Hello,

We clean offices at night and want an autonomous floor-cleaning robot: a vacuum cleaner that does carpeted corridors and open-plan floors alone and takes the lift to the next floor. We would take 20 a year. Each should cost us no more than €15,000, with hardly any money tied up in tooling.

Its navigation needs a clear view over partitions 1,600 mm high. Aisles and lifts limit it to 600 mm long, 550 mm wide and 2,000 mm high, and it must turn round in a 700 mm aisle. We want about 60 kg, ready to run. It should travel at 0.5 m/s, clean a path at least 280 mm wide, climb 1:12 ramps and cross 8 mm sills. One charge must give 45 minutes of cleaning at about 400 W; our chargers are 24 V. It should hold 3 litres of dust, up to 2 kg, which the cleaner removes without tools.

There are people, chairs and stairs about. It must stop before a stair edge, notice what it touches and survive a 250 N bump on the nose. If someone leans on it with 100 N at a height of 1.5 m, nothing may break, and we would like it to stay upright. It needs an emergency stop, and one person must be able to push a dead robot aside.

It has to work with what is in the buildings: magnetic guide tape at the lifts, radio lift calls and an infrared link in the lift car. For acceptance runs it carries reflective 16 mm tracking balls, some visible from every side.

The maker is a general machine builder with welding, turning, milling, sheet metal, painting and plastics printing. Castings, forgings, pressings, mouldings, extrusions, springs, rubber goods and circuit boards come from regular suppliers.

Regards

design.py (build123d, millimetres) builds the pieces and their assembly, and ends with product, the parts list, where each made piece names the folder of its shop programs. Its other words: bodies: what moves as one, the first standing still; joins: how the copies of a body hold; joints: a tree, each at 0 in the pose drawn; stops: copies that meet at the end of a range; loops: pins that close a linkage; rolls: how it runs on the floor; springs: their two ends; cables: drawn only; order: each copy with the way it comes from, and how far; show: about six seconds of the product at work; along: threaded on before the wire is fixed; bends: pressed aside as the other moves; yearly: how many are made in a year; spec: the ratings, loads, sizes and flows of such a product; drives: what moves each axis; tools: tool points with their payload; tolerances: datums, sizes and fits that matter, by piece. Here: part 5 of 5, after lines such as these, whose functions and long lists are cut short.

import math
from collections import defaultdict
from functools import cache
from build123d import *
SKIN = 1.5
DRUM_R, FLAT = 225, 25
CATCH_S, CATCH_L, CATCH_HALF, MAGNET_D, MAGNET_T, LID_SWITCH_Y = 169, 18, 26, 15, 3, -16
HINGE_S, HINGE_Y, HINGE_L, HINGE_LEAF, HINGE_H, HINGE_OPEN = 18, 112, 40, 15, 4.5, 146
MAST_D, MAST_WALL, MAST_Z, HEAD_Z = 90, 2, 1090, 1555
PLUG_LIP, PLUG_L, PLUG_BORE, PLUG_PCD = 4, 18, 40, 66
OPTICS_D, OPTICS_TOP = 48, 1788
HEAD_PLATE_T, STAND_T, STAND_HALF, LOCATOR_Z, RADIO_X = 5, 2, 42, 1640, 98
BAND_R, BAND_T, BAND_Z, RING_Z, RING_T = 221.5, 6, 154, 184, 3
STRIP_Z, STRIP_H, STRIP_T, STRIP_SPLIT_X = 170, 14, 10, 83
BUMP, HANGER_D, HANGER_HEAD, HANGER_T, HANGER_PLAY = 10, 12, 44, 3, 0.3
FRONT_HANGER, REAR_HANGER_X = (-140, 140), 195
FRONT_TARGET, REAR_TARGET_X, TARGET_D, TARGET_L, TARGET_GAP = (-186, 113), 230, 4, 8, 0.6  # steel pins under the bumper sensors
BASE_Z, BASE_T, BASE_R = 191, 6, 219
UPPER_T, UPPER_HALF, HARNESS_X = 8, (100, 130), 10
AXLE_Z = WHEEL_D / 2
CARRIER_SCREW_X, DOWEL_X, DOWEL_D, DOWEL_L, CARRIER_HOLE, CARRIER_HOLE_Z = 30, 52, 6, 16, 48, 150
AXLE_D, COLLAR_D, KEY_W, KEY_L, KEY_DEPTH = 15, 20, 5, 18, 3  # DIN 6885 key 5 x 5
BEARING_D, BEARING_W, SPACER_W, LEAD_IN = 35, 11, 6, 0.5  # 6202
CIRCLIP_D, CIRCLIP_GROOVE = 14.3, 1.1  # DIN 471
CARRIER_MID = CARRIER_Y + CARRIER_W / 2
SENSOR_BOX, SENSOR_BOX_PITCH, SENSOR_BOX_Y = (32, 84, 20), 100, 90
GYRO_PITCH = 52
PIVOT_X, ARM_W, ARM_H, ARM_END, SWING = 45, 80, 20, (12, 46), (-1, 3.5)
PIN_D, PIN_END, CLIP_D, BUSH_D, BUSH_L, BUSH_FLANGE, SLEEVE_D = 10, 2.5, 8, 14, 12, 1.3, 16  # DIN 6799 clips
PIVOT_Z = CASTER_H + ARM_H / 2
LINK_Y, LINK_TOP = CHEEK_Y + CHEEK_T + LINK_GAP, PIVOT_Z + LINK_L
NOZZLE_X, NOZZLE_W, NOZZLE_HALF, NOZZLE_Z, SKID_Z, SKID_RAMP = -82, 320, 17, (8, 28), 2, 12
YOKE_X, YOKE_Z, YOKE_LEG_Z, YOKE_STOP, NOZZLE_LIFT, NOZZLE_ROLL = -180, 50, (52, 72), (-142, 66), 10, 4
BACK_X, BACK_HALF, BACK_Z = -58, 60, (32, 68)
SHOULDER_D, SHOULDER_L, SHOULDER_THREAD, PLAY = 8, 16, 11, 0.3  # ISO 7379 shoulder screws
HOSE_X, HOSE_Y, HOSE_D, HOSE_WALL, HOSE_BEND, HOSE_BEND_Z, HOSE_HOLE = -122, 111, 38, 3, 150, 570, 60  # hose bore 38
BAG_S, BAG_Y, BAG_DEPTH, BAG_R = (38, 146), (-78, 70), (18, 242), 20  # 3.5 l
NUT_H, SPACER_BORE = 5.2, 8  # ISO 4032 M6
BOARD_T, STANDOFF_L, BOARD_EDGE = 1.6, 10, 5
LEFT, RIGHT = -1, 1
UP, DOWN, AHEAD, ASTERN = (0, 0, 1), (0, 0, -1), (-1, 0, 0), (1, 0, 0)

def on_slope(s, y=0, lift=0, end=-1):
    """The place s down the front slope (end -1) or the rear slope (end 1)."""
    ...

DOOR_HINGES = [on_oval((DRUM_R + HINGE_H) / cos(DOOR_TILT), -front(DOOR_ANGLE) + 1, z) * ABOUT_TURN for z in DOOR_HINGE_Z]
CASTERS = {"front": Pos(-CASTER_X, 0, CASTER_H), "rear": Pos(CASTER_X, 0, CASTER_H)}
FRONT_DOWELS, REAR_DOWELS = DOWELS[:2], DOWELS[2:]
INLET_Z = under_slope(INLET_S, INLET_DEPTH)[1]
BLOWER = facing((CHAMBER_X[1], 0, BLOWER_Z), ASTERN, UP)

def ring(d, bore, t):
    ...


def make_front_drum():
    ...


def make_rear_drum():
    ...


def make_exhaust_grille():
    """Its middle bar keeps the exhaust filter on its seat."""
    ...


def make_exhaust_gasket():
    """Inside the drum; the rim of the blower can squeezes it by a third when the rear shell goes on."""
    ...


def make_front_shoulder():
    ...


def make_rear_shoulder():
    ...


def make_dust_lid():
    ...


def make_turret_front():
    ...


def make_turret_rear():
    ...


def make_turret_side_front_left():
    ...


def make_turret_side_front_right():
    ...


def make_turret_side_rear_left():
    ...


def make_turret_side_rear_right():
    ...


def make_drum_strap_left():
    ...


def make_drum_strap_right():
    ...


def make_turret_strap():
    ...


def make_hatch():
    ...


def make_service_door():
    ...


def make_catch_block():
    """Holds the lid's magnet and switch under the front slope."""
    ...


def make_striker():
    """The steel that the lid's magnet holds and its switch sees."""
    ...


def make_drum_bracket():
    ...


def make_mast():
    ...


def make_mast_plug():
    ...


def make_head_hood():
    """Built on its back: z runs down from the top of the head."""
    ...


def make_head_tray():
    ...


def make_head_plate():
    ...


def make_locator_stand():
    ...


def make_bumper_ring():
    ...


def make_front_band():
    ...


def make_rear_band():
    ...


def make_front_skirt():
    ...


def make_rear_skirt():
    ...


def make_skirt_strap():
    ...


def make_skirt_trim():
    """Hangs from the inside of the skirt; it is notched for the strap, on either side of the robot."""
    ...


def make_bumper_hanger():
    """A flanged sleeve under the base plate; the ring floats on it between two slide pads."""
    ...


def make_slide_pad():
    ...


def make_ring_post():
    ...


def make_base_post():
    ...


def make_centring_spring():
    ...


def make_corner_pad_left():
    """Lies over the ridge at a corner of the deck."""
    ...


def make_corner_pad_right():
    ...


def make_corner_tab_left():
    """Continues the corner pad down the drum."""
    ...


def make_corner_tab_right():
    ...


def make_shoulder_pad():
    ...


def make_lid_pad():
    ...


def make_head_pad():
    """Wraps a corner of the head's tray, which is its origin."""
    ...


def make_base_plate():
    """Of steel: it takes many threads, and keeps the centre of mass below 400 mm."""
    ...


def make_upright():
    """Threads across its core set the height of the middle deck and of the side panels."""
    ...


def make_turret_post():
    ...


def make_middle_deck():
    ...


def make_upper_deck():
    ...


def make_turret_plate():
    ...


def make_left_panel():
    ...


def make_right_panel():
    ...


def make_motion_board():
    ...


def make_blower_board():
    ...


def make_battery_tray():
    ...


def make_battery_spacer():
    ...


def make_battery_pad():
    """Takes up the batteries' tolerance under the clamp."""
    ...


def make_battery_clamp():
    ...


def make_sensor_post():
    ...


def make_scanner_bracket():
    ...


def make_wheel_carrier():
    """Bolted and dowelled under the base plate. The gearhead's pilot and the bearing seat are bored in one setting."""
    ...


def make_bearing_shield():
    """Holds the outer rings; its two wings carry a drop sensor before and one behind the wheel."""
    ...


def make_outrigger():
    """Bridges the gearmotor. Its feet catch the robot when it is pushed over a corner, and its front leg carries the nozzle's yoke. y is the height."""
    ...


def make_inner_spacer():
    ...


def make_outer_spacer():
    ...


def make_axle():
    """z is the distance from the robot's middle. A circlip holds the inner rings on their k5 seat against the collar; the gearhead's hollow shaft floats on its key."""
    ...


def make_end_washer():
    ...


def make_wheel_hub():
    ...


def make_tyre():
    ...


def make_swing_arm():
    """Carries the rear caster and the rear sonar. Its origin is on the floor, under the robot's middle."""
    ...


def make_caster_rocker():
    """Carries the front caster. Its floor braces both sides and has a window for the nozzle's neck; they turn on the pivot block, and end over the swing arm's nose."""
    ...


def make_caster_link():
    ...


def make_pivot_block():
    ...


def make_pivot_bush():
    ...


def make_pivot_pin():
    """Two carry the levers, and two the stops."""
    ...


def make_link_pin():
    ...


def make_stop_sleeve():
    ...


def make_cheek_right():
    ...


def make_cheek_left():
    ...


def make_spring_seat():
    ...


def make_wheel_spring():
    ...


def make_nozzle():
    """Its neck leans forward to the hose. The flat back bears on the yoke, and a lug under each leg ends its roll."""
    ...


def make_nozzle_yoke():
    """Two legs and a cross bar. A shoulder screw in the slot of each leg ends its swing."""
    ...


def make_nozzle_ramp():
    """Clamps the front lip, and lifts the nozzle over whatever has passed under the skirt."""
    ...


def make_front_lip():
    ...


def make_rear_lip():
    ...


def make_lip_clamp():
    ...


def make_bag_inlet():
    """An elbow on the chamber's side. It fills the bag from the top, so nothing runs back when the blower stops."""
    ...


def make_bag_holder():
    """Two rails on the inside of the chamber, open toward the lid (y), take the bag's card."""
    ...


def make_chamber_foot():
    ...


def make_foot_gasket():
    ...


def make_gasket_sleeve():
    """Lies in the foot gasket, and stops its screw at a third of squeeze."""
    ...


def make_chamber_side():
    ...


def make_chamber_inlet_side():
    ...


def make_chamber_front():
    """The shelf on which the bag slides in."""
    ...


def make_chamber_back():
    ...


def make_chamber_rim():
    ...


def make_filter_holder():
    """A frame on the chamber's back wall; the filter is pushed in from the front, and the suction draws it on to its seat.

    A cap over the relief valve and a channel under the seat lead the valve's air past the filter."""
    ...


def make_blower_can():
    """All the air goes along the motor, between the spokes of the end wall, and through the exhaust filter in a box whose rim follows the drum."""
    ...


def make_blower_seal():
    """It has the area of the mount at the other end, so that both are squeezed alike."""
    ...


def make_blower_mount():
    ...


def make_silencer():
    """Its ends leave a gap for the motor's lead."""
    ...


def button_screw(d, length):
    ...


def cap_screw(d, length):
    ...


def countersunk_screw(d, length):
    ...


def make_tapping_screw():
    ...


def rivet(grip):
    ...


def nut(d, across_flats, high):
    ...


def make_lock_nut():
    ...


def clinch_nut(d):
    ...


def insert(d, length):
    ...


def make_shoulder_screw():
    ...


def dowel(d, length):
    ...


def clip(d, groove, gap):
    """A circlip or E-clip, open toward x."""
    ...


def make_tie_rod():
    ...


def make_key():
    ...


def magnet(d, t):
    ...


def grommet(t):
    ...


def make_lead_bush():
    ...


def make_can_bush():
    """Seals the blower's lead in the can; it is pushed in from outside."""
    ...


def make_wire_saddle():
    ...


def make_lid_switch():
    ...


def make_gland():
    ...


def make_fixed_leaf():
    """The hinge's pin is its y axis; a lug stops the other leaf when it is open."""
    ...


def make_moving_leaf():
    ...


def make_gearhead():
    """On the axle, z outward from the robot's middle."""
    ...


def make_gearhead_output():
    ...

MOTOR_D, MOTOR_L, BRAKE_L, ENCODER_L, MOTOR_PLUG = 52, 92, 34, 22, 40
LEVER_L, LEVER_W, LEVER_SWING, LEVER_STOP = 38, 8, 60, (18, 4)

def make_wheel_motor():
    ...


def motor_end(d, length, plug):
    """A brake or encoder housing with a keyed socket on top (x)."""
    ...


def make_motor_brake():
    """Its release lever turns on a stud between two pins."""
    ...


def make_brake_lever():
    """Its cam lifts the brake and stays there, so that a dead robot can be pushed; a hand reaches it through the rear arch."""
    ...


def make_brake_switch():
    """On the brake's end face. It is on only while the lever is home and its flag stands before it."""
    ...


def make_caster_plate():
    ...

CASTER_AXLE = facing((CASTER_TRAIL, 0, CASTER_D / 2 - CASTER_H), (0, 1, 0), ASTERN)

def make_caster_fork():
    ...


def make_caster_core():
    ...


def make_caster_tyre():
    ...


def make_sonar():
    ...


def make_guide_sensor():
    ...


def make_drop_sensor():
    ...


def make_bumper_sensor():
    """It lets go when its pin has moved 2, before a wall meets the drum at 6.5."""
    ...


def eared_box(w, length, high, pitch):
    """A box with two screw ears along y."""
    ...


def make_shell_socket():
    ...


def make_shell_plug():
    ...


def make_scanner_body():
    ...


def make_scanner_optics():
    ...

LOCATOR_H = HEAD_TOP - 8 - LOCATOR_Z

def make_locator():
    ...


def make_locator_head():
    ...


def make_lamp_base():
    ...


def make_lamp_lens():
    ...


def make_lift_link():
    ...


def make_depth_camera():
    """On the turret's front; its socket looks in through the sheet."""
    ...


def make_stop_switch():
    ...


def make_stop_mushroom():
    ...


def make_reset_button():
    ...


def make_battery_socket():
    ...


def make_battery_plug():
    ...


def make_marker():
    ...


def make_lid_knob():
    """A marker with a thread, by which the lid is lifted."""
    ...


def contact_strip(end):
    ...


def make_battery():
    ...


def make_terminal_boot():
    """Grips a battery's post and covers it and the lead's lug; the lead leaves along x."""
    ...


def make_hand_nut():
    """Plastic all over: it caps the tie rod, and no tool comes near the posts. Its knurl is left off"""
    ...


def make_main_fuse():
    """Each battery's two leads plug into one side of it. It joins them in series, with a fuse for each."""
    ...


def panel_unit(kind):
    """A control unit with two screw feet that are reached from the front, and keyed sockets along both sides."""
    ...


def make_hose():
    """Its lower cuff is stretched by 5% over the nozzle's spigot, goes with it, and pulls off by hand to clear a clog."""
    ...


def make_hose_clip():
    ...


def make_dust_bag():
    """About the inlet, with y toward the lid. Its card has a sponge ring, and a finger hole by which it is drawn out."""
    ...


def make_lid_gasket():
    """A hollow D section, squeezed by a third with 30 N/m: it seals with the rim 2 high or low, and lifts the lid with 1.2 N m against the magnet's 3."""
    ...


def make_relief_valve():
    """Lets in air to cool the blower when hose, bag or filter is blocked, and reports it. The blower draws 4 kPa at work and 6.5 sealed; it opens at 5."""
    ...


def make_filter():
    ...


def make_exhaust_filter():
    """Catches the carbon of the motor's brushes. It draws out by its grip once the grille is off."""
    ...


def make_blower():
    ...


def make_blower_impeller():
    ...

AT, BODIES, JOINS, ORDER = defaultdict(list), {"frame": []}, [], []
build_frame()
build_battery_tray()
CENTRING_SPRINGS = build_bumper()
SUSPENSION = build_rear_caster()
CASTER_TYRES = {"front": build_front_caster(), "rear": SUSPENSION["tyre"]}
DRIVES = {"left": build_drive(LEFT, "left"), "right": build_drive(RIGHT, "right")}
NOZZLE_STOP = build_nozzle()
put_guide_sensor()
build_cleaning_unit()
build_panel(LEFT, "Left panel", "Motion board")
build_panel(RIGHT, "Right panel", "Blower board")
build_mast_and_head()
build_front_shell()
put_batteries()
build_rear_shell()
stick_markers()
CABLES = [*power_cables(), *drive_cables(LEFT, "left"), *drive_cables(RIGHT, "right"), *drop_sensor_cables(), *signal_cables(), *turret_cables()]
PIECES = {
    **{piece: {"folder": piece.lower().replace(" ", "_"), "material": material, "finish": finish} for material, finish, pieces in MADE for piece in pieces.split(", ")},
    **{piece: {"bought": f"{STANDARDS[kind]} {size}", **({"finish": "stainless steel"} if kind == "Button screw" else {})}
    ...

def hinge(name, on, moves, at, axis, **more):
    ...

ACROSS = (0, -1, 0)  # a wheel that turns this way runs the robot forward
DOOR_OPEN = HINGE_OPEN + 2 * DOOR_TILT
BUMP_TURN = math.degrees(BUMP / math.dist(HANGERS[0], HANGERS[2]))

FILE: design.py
JOINTS = [
    *[joint for side, label in ((LEFT, "left"), (RIGHT, "right")) for joint in (
        hinge(f"{label} wheel", "frame", f"{label} wheel", (0, side * CARRIER_MID, AXLE_Z), ACROSS),
        hinge(f"{label} brake release", "frame", f"{label} lever", DRIVES[label]["lever at"], ASTERN, range=[0, LEVER_SWING], holds_by=DRIVES[label]["brake"]))],
    hinge("rear suspension", "frame", "arm", (PIVOT_X, 0, PIVOT_Z), ACROSS, range=list(SWING)),  # the casters droop by 2.4 where the floor falls away, and rise by 8.5
    hinge("caster links", "arm", "links", (0, 0, PIVOT_Z), ACROSS),
    hinge("front suspension", "frame", "rocker", (-PIVOT_X, 0, PIVOT_Z), (0, 1, 0)),
    *[joint for label, body in (("front", "rocker"), ("rear", "arm")) for joint in (
        hinge(f"{label} swivel", body, f"{label} fork", CASTERS[label].position - Vector(0, 0, 12), UP),
        hinge(f"{label} caster", f"{label} fork", f"{label} caster", (CASTERS[label] * CASTER_AXLE).position, ACROSS))],
    # The ring slides along the rear hanger's slot and turns about it: 10 at nose and tail, 5 at the flanks.
    {"name": "bumper", "type": "turn-slide", "on": "frame", "moves": "bumper", "at": [REAR_HANGER_X, 0, RING_Z + RING_T / 2], "axis": list(ASTERN), "about": list(UP),
     "range": {"slide": [-BUMP, BUMP], "turn": [-BUMP_TURN, BUMP_TURN]}},
    # The floor moves both, and their weight brings them back: the yoke lifts the nozzle by 17, and it rolls by 11 at each skid.
    hinge("nozzle float", "frame", "yoke", (YOKE_X, 0, YOKE_Z), ACROSS, range=[0, NOZZLE_LIFT], holds_by="load"),
    hinge("nozzle roll", "yoke", "nozzle", (BACK_X + SHOULDER_L / 2, 0, YOKE_Z), ASTERN, range=[-NOZZLE_ROLL, NOZZLE_ROLL], after={"nozzle float": NOZZLE_LIFT}, holds_by="load"),
    hinge("blower", "frame", "impeller", (BLOWER * Pos(0, 0, 70)).position, ASTERN),
    hinge("locator", "frame", "locator head", (0, 0, LOCATOR_Z + LOCATOR_H - 10), UP),
    # Lid and door swing by hand, and a magnet keeps each shut
    hinge("dust lid", "frame", "lid", on_slope(HINGE_S, 0, HINGE_H).position, (0, 1, 0), range=[0, HINGE_OPEN], holds_by="hand"),
    hinge("service door", "frame", "door", DOOR_HINGES[0].position, UP, range=[0, DOOR_OPEN], holds_by="hand")]

if __name__ == "__main__":
    def copies(piece, shape):
        return [at * shape for at in AT[piece]]

    assembly = Compound(children=[
        AT["Base plate"][0] * make_base_plate(),  # Base plate-1
        *copies("Base grommet", grommet(BASE_T)),  # Base grommet
        *copies("Upright", make_upright()),  # Upright
        *copies("Drum bracket", make_drum_bracket()),  # Drum bracket
        AT["Gyro"][0] * eared_box(36, 36, 22, GYRO_PITCH),  # Gyro-1
        AT["Scanner bracket"][0] * make_scanner_bracket(),  # Scanner bracket-1
        AT["Obstacle scanner"][0] * make_scanner_body(),  # Obstacle scanner-1
        AT["Scanner optics"][0] * make_scanner_optics(),  # Scanner optics-1
        AT["Sensor box"][0] * eared_box(*SENSOR_BOX, SENSOR_BOX_PITCH),  # Sensor box-1
        *copies("Sensor post", make_sensor_post()),  # Sensor post
        AT["Battery tray"][0] * make_battery_tray(),  # Battery tray-1
        *copies("Tie rod", make_tie_rod()),  # Tie rod
        *copies("Battery spacer", make_battery_spacer()),  # Battery spacer
        AT["Bumper ring"][0] * make_bumper_ring(),  # Bumper ring-1
        AT["Front band"][0] * make_front_band(),  # Front band-1
        *copies("Lead bush", make_lead_bush()),  # Lead bush
        AT["Rear band"][0] * make_rear_band(),  # Rear band-1
        *copies("Ring post", make_ring_post()),  # Ring post
        AT["Front skirt"][0] * make_front_skirt(),  # Front skirt-1
        AT["Rear skirt"][0] * make_rear_skirt(),  # Rear skirt-1
        *copies("Skirt strap", make_skirt_strap()),  # Skirt strap
        *copies("Skirt trim", make_skirt_trim()),  # Skirt trim
        AT["Front contact strip"][0] * contact_strip(-1),  # Front contact strip-1
        AT["Rear contact strip"][0] * contact_strip(1),  # Rear contact strip-1
        *copies("Base post", make_base_post()),  # Base post
        *copies("Slide pad", make_slide_pad()),  # Slide pad
        *copies("Bumper hanger", make_bumper_hanger()),  # Bumper hanger
        *copies("Bumper sensor", make_bumper_sensor()),  # Bumper sensor
        *copies("Centring spring", make_centring_spring()),  # Centring spring
        AT["Caster rocker"][0] * make_caster_rocker(),  # Caster rocker-1
        AT["Pivot block"][0] * make_pivot_block(),  # Pivot block-1
        *copies("Sonar", make_sonar()),  # Sonar
        AT["Guide sensor"][0] * make_guide_sensor(),  # Guide sensor-1
        *copies("Caster plate", make_caster_plate()),  # Caster plate
        *copies("Caster fork", make_caster_fork()),  # Caster fork
        *copies("Caster wheel", make_caster_core()),  # Caster wheel
        *copies("Caster tyre", make_caster_tyre()),  # Caster tyre
        *copies("Drop sensor", make_drop_sensor()),  # Drop sensor
        *copies("Wheel carrier", make_wheel_carrier()),  # Wheel carrier

        *copies("Outrigger", make_outrigger()),  # Outrigger
        AT["Swing arm"][0] * make_swing_arm(),  # Swing arm-1
        *copies("Pivot bush", make_pivot_bush()),  # Pivot bush
        *copies("Bearing outer ring", ring(BEARING_D, 21.6, BEARING_W)),  # Bearing outer ring
        *copies("Bearing inner ring", ring(21.4, AXLE_D, BEARING_W)),  # Bearing inner ring
        *copies("Outer spacer", make_outer_spacer()),  # Outer spacer
        *copies("Inner spacer", make_inner_spacer()),  # Inner spacer
        *copies("Axle", make_axle()),  # Axle
        *copies("Key", make_key()),  # Key
        *copies("Pivot pin", make_pivot_pin()),  # Pivot pin
        *copies("Link pin", make_link_pin()),  # Link pin
        *copies("Caster link", make_caster_link()),  # Caster link
        *copies("Stop sleeve", make_stop_sleeve()),  # Stop sleeve
        AT["Cheek left"][0] * make_cheek_left(),  # Cheek left-1
        AT["Cheek right"][0] * make_cheek_right(),  # Cheek right-1
        *copies("Gearhead", make_gearhead()),  # Gearhead
        *copies("Gearhead output", make_gearhead_output()),  # Gearhead output
        *copies("Wheel motor", make_wheel_motor()),  # Wheel motor
        *copies("Motor brake", make_motor_brake()),  # Motor brake
        *copies("Brake lever", make_brake_lever()),  # Brake lever
        *copies("Brake switch", make_brake_switch()),  # Brake switch
        *copies("Motor encoder", motor_end(MOTOR_D - 8, ENCODER_L, 12)),  # Motor encoder
        *copies("Bearing shield", make_bearing_shield()),  # Bearing shield
        *copies("End washer", make_end_washer()),  # End washer
        *copies("Wheel hub", make_wheel_hub()),  # Wheel hub
        *copies("Tyre", make_tyre()),  # Tyre
        *copies("Spring seat", make_spring_seat()),  # Spring seat
        *copies("Wheel spring", make_wheel_spring()),  # Wheel spring
        AT["Nozzle"][0] * make_nozzle(),  # Nozzle-1
        AT["Front lip"][0] * make_front_lip(),  # Front lip-1
        AT["Nozzle ramp"][0] * make_nozzle_ramp(),  # Nozzle ramp-1
        AT["Nozzle yoke"][0] * make_nozzle_yoke(),  # Nozzle yoke-1
        AT["Lip clamp"][0] * make_lip_clamp(),  # Lip clamp-1
        AT["Rear lip"][0] * make_rear_lip(),  # Rear lip-1
        *copies("Battery", make_battery()),  # Battery
        *copies("Terminal boot", make_terminal_boot()),  # Terminal boot
        *copies("Hand nut M6", make_hand_nut()),  # Hand nut M6
        AT["Battery clamp"][0] * make_battery_clamp(),  # Battery clamp-1
        AT["Main fuse"][0] * make_main_fuse(),  # Main fuse-1
        *copies("Battery pad", make_battery_pad()),  # Battery pad
        AT["Hose"][0] * make_hose(),  # Hose-1
        AT["Hose clip"][0] * make_hose_clip(),  # Hose clip-1
        AT["Chamber foot"][0] * make_chamber_foot(),  # Chamber foot-1
        AT["Chamber back"][0] * make_chamber_back(),  # Chamber back-1
        AT["Chamber front"][0] * make_chamber_front(),  # Chamber front-1
        AT["Chamber side"][0] * make_chamber_side(),  # Chamber side-1
        AT["Chamber inlet side"][0] * make_chamber_inlet_side(),  # Chamber inlet side-1
        AT["Relief valve"][0] * make_relief_valve(),  # Relief valve-1
        AT["Bag holder"][0] * make_bag_holder(),  # Bag holder-1
        AT["Chamber rim"][0] * make_chamber_rim(),  # Chamber rim-1
        AT["Filter holder"][0] * make_filter_holder(),  # Filter holder-1
        AT["Filter"][0] * make_filter(),  # Filter-1
        AT["Blower can"][0] * make_blower_can(),  # Blower can-1
        AT["Can bush"][0] * make_can_bush(),  # Can bush-1
        AT["Silencer"][0] * make_silencer(),  # Silencer-1
        AT["Blower mount"][0] * make_blower_mount(),  # Blower mount-1
        AT["Blower"][0] * make_blower(),  # Blower-1
        AT["Blower impeller"][0] * make_blower_impeller(),  # Blower impeller-1
        AT["Blower seal"][0] * make_blower_seal(),  # Blower seal-1
        AT["Middle deck"][0] * make_middle_deck(),  # Middle deck-1
        AT["Bag inlet"][0] * make_bag_inlet(),  # Bag inlet-1
        AT["Dust bag"][0] * make_dust_bag(),  # Dust bag-1
        AT["Foot gasket"][0] * make_foot_gasket(),  # Foot gasket-1
        *copies("Gasket sleeve", make_gasket_sleeve()),  # Gasket sleeve
        AT["Left panel"][0] * make_left_panel(),  # Left panel-1
        AT["Motion board"][0] * make_motion_board(),  # Motion board-1
        *copies("Wheel driver", panel_unit("Wheel driver")),  # Wheel driver
        AT["Fuse block"][0] * panel_unit("Fuse block"),  # Fuse block-1
        AT["Converter 12 V"][0] * panel_unit("Converter"),  # Converter 12 V-1
        AT["Converter 5 V"][0] * panel_unit("Converter"),  # Converter 5 V-1
        AT["Computer"][0] * panel_unit("Computer"),  # Computer-1
        *copies("Wire saddle", make_wire_saddle()),  # Wire saddle
        AT["Right panel"][0] * make_right_panel(),  # Right panel-1
        AT["Blower board"][0] * make_blower_board(),  # Blower board-1
        AT["Isolator"][0] * panel_unit("Isolator"),  # Isolator-1
        *copies("Contactor", panel_unit("Contactor")),  # Contactor
        AT["Safety relay"][0] * panel_unit("Safety relay"),  # Safety relay-1
        AT["Battery guard"][0] * panel_unit("Battery guard"),  # Battery guard-1
        AT["Shell socket"][0] * make_shell_socket(),  # Shell socket-1
        AT["Shell plug"][0] * make_shell_plug(),  # Shell plug-1
        AT["Upper deck"][0] * make_upper_deck(),  # Upper deck-1
        *copies("Deck grommet", grommet(UPPER_T)),  # Deck grommet
        *copies("Turret post", make_turret_post()),  # Turret post
        AT["Mast"][0] * make_mast(),  # Mast-1
        *copies("Mast plug", make_mast_plug()),  # Mast plug
        AT["Turret plate"][0] * make_turret_plate(),  # Turret plate-1
        AT["Head tray"][0] * make_head_tray(),  # Head tray-1
        AT["Head plate"][0] * make_head_plate(),  # Head plate-1
        AT["Head grommet"][0] * grommet(HEAD_PLATE_T),  # Head grommet-1
        AT["Radio"][0] * eared_box(36, 76, 32, 92),  # Radio-1
        AT["Locator stand"][0] * make_locator_stand(),  # Locator stand-1
        AT["Laser locator"][0] * make_locator(),  # Laser locator-1
        AT["Locator head"][0] * make_locator_head(),  # Locator head-1
        AT["Head hood"][0] * make_head_hood(),  # Head hood-1
        AT["Front drum"][0] * make_front_drum(),  # Front drum-1
        AT["Front shoulder"][0] * make_front_shoulder(),  # Front shoulder-1
        AT["Turret front"][0] * make_turret_front(),  # Turret front-1
        AT["Turret side front left"][0] * make_turret_side_front_left(),  # Turret side front left-1
        AT["Turret side front right"][0] * make_turret_side_front_right(),  # Turret side front right-1
        AT["Drum strap left"][0] * make_drum_strap_left(),  # Drum strap left-1
        *copies("Turret strap", make_turret_strap()),  # Turret strap
        AT["Drum strap right"][0] * make_drum_strap_right(),  # Drum strap right-1
        AT["Catch block"][0] * make_catch_block(),  # Catch block-1
        AT["Lid magnet"][0] * magnet(MAGNET_D, MAGNET_T),  # Lid magnet-1
        AT["Lid switch"][0] * make_lid_switch(),  # Lid switch-1
        AT["Door magnet"][0] * magnet(10, SKIN),  # Door magnet-1
        AT["Lamp"][0] * make_lamp_base(),  # Lamp-1
        AT["Lamp lens"][0] * make_lamp_lens(),  # Lamp lens-1
        AT["Lift link"][0] * make_lift_link(),  # Lift link-1
        AT["Depth camera"][0] * make_depth_camera(),  # Depth camera-1
        AT["Dust lid"][0] * make_dust_lid(),  # Dust lid-1
        AT["Lid gasket"][0] * make_lid_gasket(),  # Lid gasket-1
        AT["Striker"][0] * make_striker(),  # Striker-1
        AT["Lid pad"][0] * make_lid_pad(),  # Lid pad-1
        AT["Lid knob"][0] * make_lid_knob(),  # Lid knob-1
        *copies("Lid hinge fixed leaf", make_fixed_leaf()),  # Lid hinge fixed leaf
        *copies("Lid hinge moving leaf", make_moving_leaf()),  # Lid hinge moving leaf
        AT["Service door"][0] * make_service_door(),  # Service door-1
        *copies("Door hinge fixed leaf", make_fixed_leaf()),  # Door hinge fixed leaf
        *copies("Door hinge moving leaf", make_moving_leaf()),  # Door hinge moving leaf
        AT["Rear drum"][0] * make_rear_drum(),  # Rear drum-1
        AT["Rear shoulder"][0] * make_rear_shoulder(),  # Rear shoulder-1
        AT["Turret rear"][0] * make_turret_rear(),  # Turret rear-1
        AT["Turret side rear left"][0] * make_turret_side_rear_left(),  # Turret side rear left-1
        AT["Turret side rear right"][0] * make_turret_side_rear_right(),  # Turret side rear right-1
        AT["Battery socket"][0] * make_battery_socket(),  # Battery socket-1
        *copies("Cable gland", make_gland()),  # Cable gland
        AT["Stop switch"][0] * make_stop_switch(),  # Stop switch-1
        AT["Stop mushroom"][0] * make_stop_mushroom(),  # Stop mushroom-1
        AT["Reset button"][0] * make_reset_button(),  # Reset button-1
        AT["Exhaust gasket"][0] * make_exhaust_gasket(),  # Exhaust gasket-1
        AT["Exhaust filter"][0] * make_exhaust_filter(),  # Exhaust filter-1
        AT["Exhaust grille"][0] * make_exhaust_grille(),  # Exhaust grille-1
        AT["Hatch"][0] * make_hatch(),  # Hatch-1
        AT["Battery plug"][0] * make_battery_plug(),  # Battery plug-1
        *copies("Corner pad left", make_corner_pad_left()),  # Corner pad left
        *copies("Corner tab left", make_corner_tab_left()),  # Corner tab left
        *copies("Marker", make_marker()),  # Marker
        *copies("Corner pad right", make_corner_pad_right()),  # Corner pad right
        *copies("Corner tab right", make_corner_tab_right()),  # Corner tab right
        *copies("Shoulder pad", make_shoulder_pad()),  # Shoulder pad
        *copies("Head pad", make_head_pad()),  # Head pad
        *copies("Black screw M3x6", button_screw(3, 6)),  # Black screw M3x6
        *copies("Black screw M4x8", button_screw(4, 8)),  # Black screw M4x8
        *copies("Button screw M3x16", button_screw(3, 16)),  # Button screw M3x16
        *copies("Button screw M3x25", button_screw(3, 25)),  # Button screw M3x25
        *copies("Button screw M3x5", button_screw(3, 5)),  # Button screw M3x5
        *copies("Button screw M3x6", button_screw(3, 6)),  # Button screw M3x6
        *copies("Button screw M3x8", button_screw(3, 8)),  # Button screw M3x8
        *copies("Button screw M4x12", button_screw(4, 12)),  # Button screw M4x12
        *copies("Button screw M4x16", button_screw(4, 16)),  # Button screw M4x16
        *copies("Button screw M4x6", button_screw(4, 6)),  # Button screw M4x6
        *copies("Button screw M4x8", button_screw(4, 8)),  # Button screw M4x8
        *copies("Button screw M5x8", button_screw(5, 8)),  # Button screw M5x8
        *copies("Button screw M6x12", button_screw(6, 12)),  # Button screw M6x12
        *copies("Button screw M6x16", button_screw(6, 16)),  # Button screw M6x16
        *copies("Button screw M6x20", button_screw(6, 20)),  # Button screw M6x20
        *copies("Button screw M6x25", button_screw(6, 25)),  # Button screw M6x25
        *copies("Cap screw M5x20", cap_screw(5, 20)),  # Cap screw M5x20
        *copies("Cap screw M5x25", cap_screw(5, 25)),  # Cap screw M5x25
        *copies("Cap screw M5x45", cap_screw(5, 45)),  # Cap screw M5x45
        *copies("Cap screw M6x16", cap_screw(6, 16)),  # Cap screw M6x16
        *copies("Cap screw M8x20", cap_screw(8, 20)),  # Cap screw M8x20
        *copies("Clinch nut M3", clinch_nut(3)),  # Clinch nut M3
        *copies("Clinch nut M4", clinch_nut(4)),  # Clinch nut M4
        *copies("Countersunk screw M6x16", countersunk_screw(6, 16)),  # Countersunk screw M6x16
        *copies("Countersunk screw M8x20", countersunk_screw(8, 20)),  # Countersunk screw M8x20
        *copies("Gland nut M16", nut(16, 22, 5)),  # Gland nut M16
        *copies("Circlip", clip(19.5, CIRCLIP_D, 3)),  # Circlip
        *copies("Dowel 4x8", dowel(TARGET_D, TARGET_L)),  # Dowel 4x8
        *copies("Dowel 6x16", dowel(DOWEL_D, DOWEL_L)),  # Dowel 6x16
        *copies("E-clip", clip(2 * CLIP_D, CLIP_D, 6.5)),  # E-clip
        *copies("Insert M4", insert(4, 6)),  # Insert M4
        *copies("Insert M6", insert(6, 12)),  # Insert M6
        *copies("Lock nut M6", make_lock_nut()),  # Lock nut M6
        *copies("Nut M6", nut(6, 10, NUT_H)),  # Nut M6
        *copies("Panel nut M22", nut(22, 27, 5)),  # Panel nut M22
        *copies("Rivet 3x3", rivet(3)),  # Rivet 3x3
        *copies("Rivet 3x7.5", rivet(7.5)),  # Rivet 3x7.5
        *copies("Shoulder screw", make_shoulder_screw()),  # Shoulder screw
        *copies("Standoff M3x10", ring(4.2, 3, STANDOFF_L)),  # Standoff M3x10
        *copies("Tapping screw", make_tapping_screw()),  # Tapping screw
        *copies("Thin nut M5", nut(5, 8, 2.5)),  # Thin nut M5
        *copies("Thin nut M8", nut(8, 13, 4)),  # Thin nut M8
    ])

product = {
    "name": "Office floor-cleaning robot",
    "yearly": 20,
    "pieces": PIECES,
    "bodies": BODIES,
    "joins": JOINS,
    "joints": JOINTS,
    "loops": [{"between": ["links", "rocker"], "at": [0, 0, LINK_TOP], "axis": list(ACROSS)}],
    "stops": [
        *[{"joint": "rear suspension", "at": at, "between": between} for at, between in SUSPENSION["stops"].items()],
        *[{"joint": f"{label} brake release", "at": at, "between": drive["brake"]} for label, drive in DRIVES.items() for at in (0, LEVER_SWING)],
        *[{"joint": "bumper.slide", "at": at, "between": ["Bumper ring-1", "Bumper hanger-3"]} for at in (-BUMP, BUMP)],
        *[{"joint": "nozzle float", "at": at, "between": ["Nozzle yoke-1", NOZZLE_STOP]} for at in (0, NOZZLE_LIFT)],
        *[{"joint": "nozzle roll", "at": at, "between": ["Nozzle-1", "Nozzle yoke-1"]} for at in (-NOZZLE_ROLL, NOZZLE_ROLL)],
        {"joint": "dust lid", "at": 0, "between": ["Dust lid-1", "Front shoulder-1"]},
        {"joint": "dust lid", "at": HINGE_OPEN, "between": ["Lid hinge moving leaf-1", "Lid hinge fixed leaf-1"]},
        {"joint": "service door", "at": 0, "between": ["Service door-1", "Front drum-1"]},
        {"joint": "service door", "at": DOOR_OPEN, "between": ["Door hinge moving leaf-1", "Door hinge fixed leaf-1"]}],
    "springs": [*CENTRING_SPRINGS, *SUSPENSION["springs"]],
    "bends": [["Hose-1", "Nozzle-1"]],
    # 80 W at 3000 rpm is 0.25 N m; through 40:1 at 75% that is 7.5 N m and 75 rpm; the drivers go up to 0.5 m/s
    "drives": [*[{"joint": f"{label} wheel", "by": drive["by"], "rated": 7.5, "peak": 15, "speed": 380, "brake": True} for label, drive in DRIVES.items()],
               {"joint": "blower", "by": ["Blower-1", "Blower impeller-1"], "rated": 0.12, "peak": 0.13, "speed": 114000},  # the soft start keeps it under 13.5 A
               {"joint": "locator", "by": ["Laser locator-1", "Locator head-1"], "rated": 0.02, "peak": 0.04, "speed": 2880}],
    "tools": [{"on": "Dust bag-1", "at": list(on_slope(sum(BAG_S) / 2, 0, -sum(BAG_DEPTH) / 2).position), "payload_kg": 2}],
    "rolls": {"along": list(AHEAD), "wheels": [*[[f"{label} wheel", drive["tyre"]] for label, drive in DRIVES.items()],
                                              *[[f"{label} caster", tyre] for label, tyre in CASTER_TYRES.items()]]},
    "cables": CABLES,
    "order": ORDER,
    # The base plate is measured from where the wheel carriers sit: its underside and the two reamed dowel holes.
    "tolerances": {"Base plate": {"datums": [[0, CARRIER_MID, 0], *[[x, y, BASE_T / 2] for x, y in FRONT_DOWELS]]}},
    "show": [
        {"light": True, "seconds": 0.3},
        {"move": {"roll": 700, "blower": 2880, "locator": 720}, "seconds": 2, "steady": True},
        {"move": {"nozzle float": NOZZLE_LIFT, "nozzle roll": NOZZLE_ROLL / 2, "rear suspension": SWING[1] / 2, "bumper.slide": BUMP, "locator": 900}, "seconds": 0.6},
        {"move": {"nozzle float": 0, "nozzle roll": 0, "rear suspension": 0, "bumper.slide": 0, "front swivel": 180, "rear swivel": 180, "locator": 1080}, "seconds": 0.7},
        {"move": {"roll": 300, "blower": 4320, "locator": 1440}, "seconds": 1.2},
        {"move": {"dust lid": 120, "service door": 90}, "seconds": 1},
        {"move": {"dust lid": 0, "service door": 0}, "seconds": 0.8}],
    "spec": {"size": [None, None, OPTICS_TOP],
             "grams": 60000,
             "volts": 24, "watts": 400, "run_hours": 0.75,
             "loads": [{"on": "Front band-1", "newtons": 250, "way": list(ASTERN), "at": [-FLAT - BAND_R, 0, STRIP_Z]},  # a bump
                       {"on": "Nozzle-1", "newtons": 200, "way": list(ASTERN), "at": [NOZZLE_X - NOZZLE_HALF, 0, NOZZLE_Z[0]]},  # both wheels pushing it into a step
                       {"on": "Mast-1", "newtons": 100, "way": [0, 1, 0], "at": [0, -MAST_D / 2, HEAD_Z - PLUG_L]}],  # a hand's push, which the mast must bear unharmed
             "flows": [{"of": "air", "in": [NOZZLE_X, 0, NOZZLE_Z[0] + 6], "out": [HOSE_X, BAG_Y[1] - 10, INLET_Z], "bore": 16}]}}  # from the nozzle into the bag
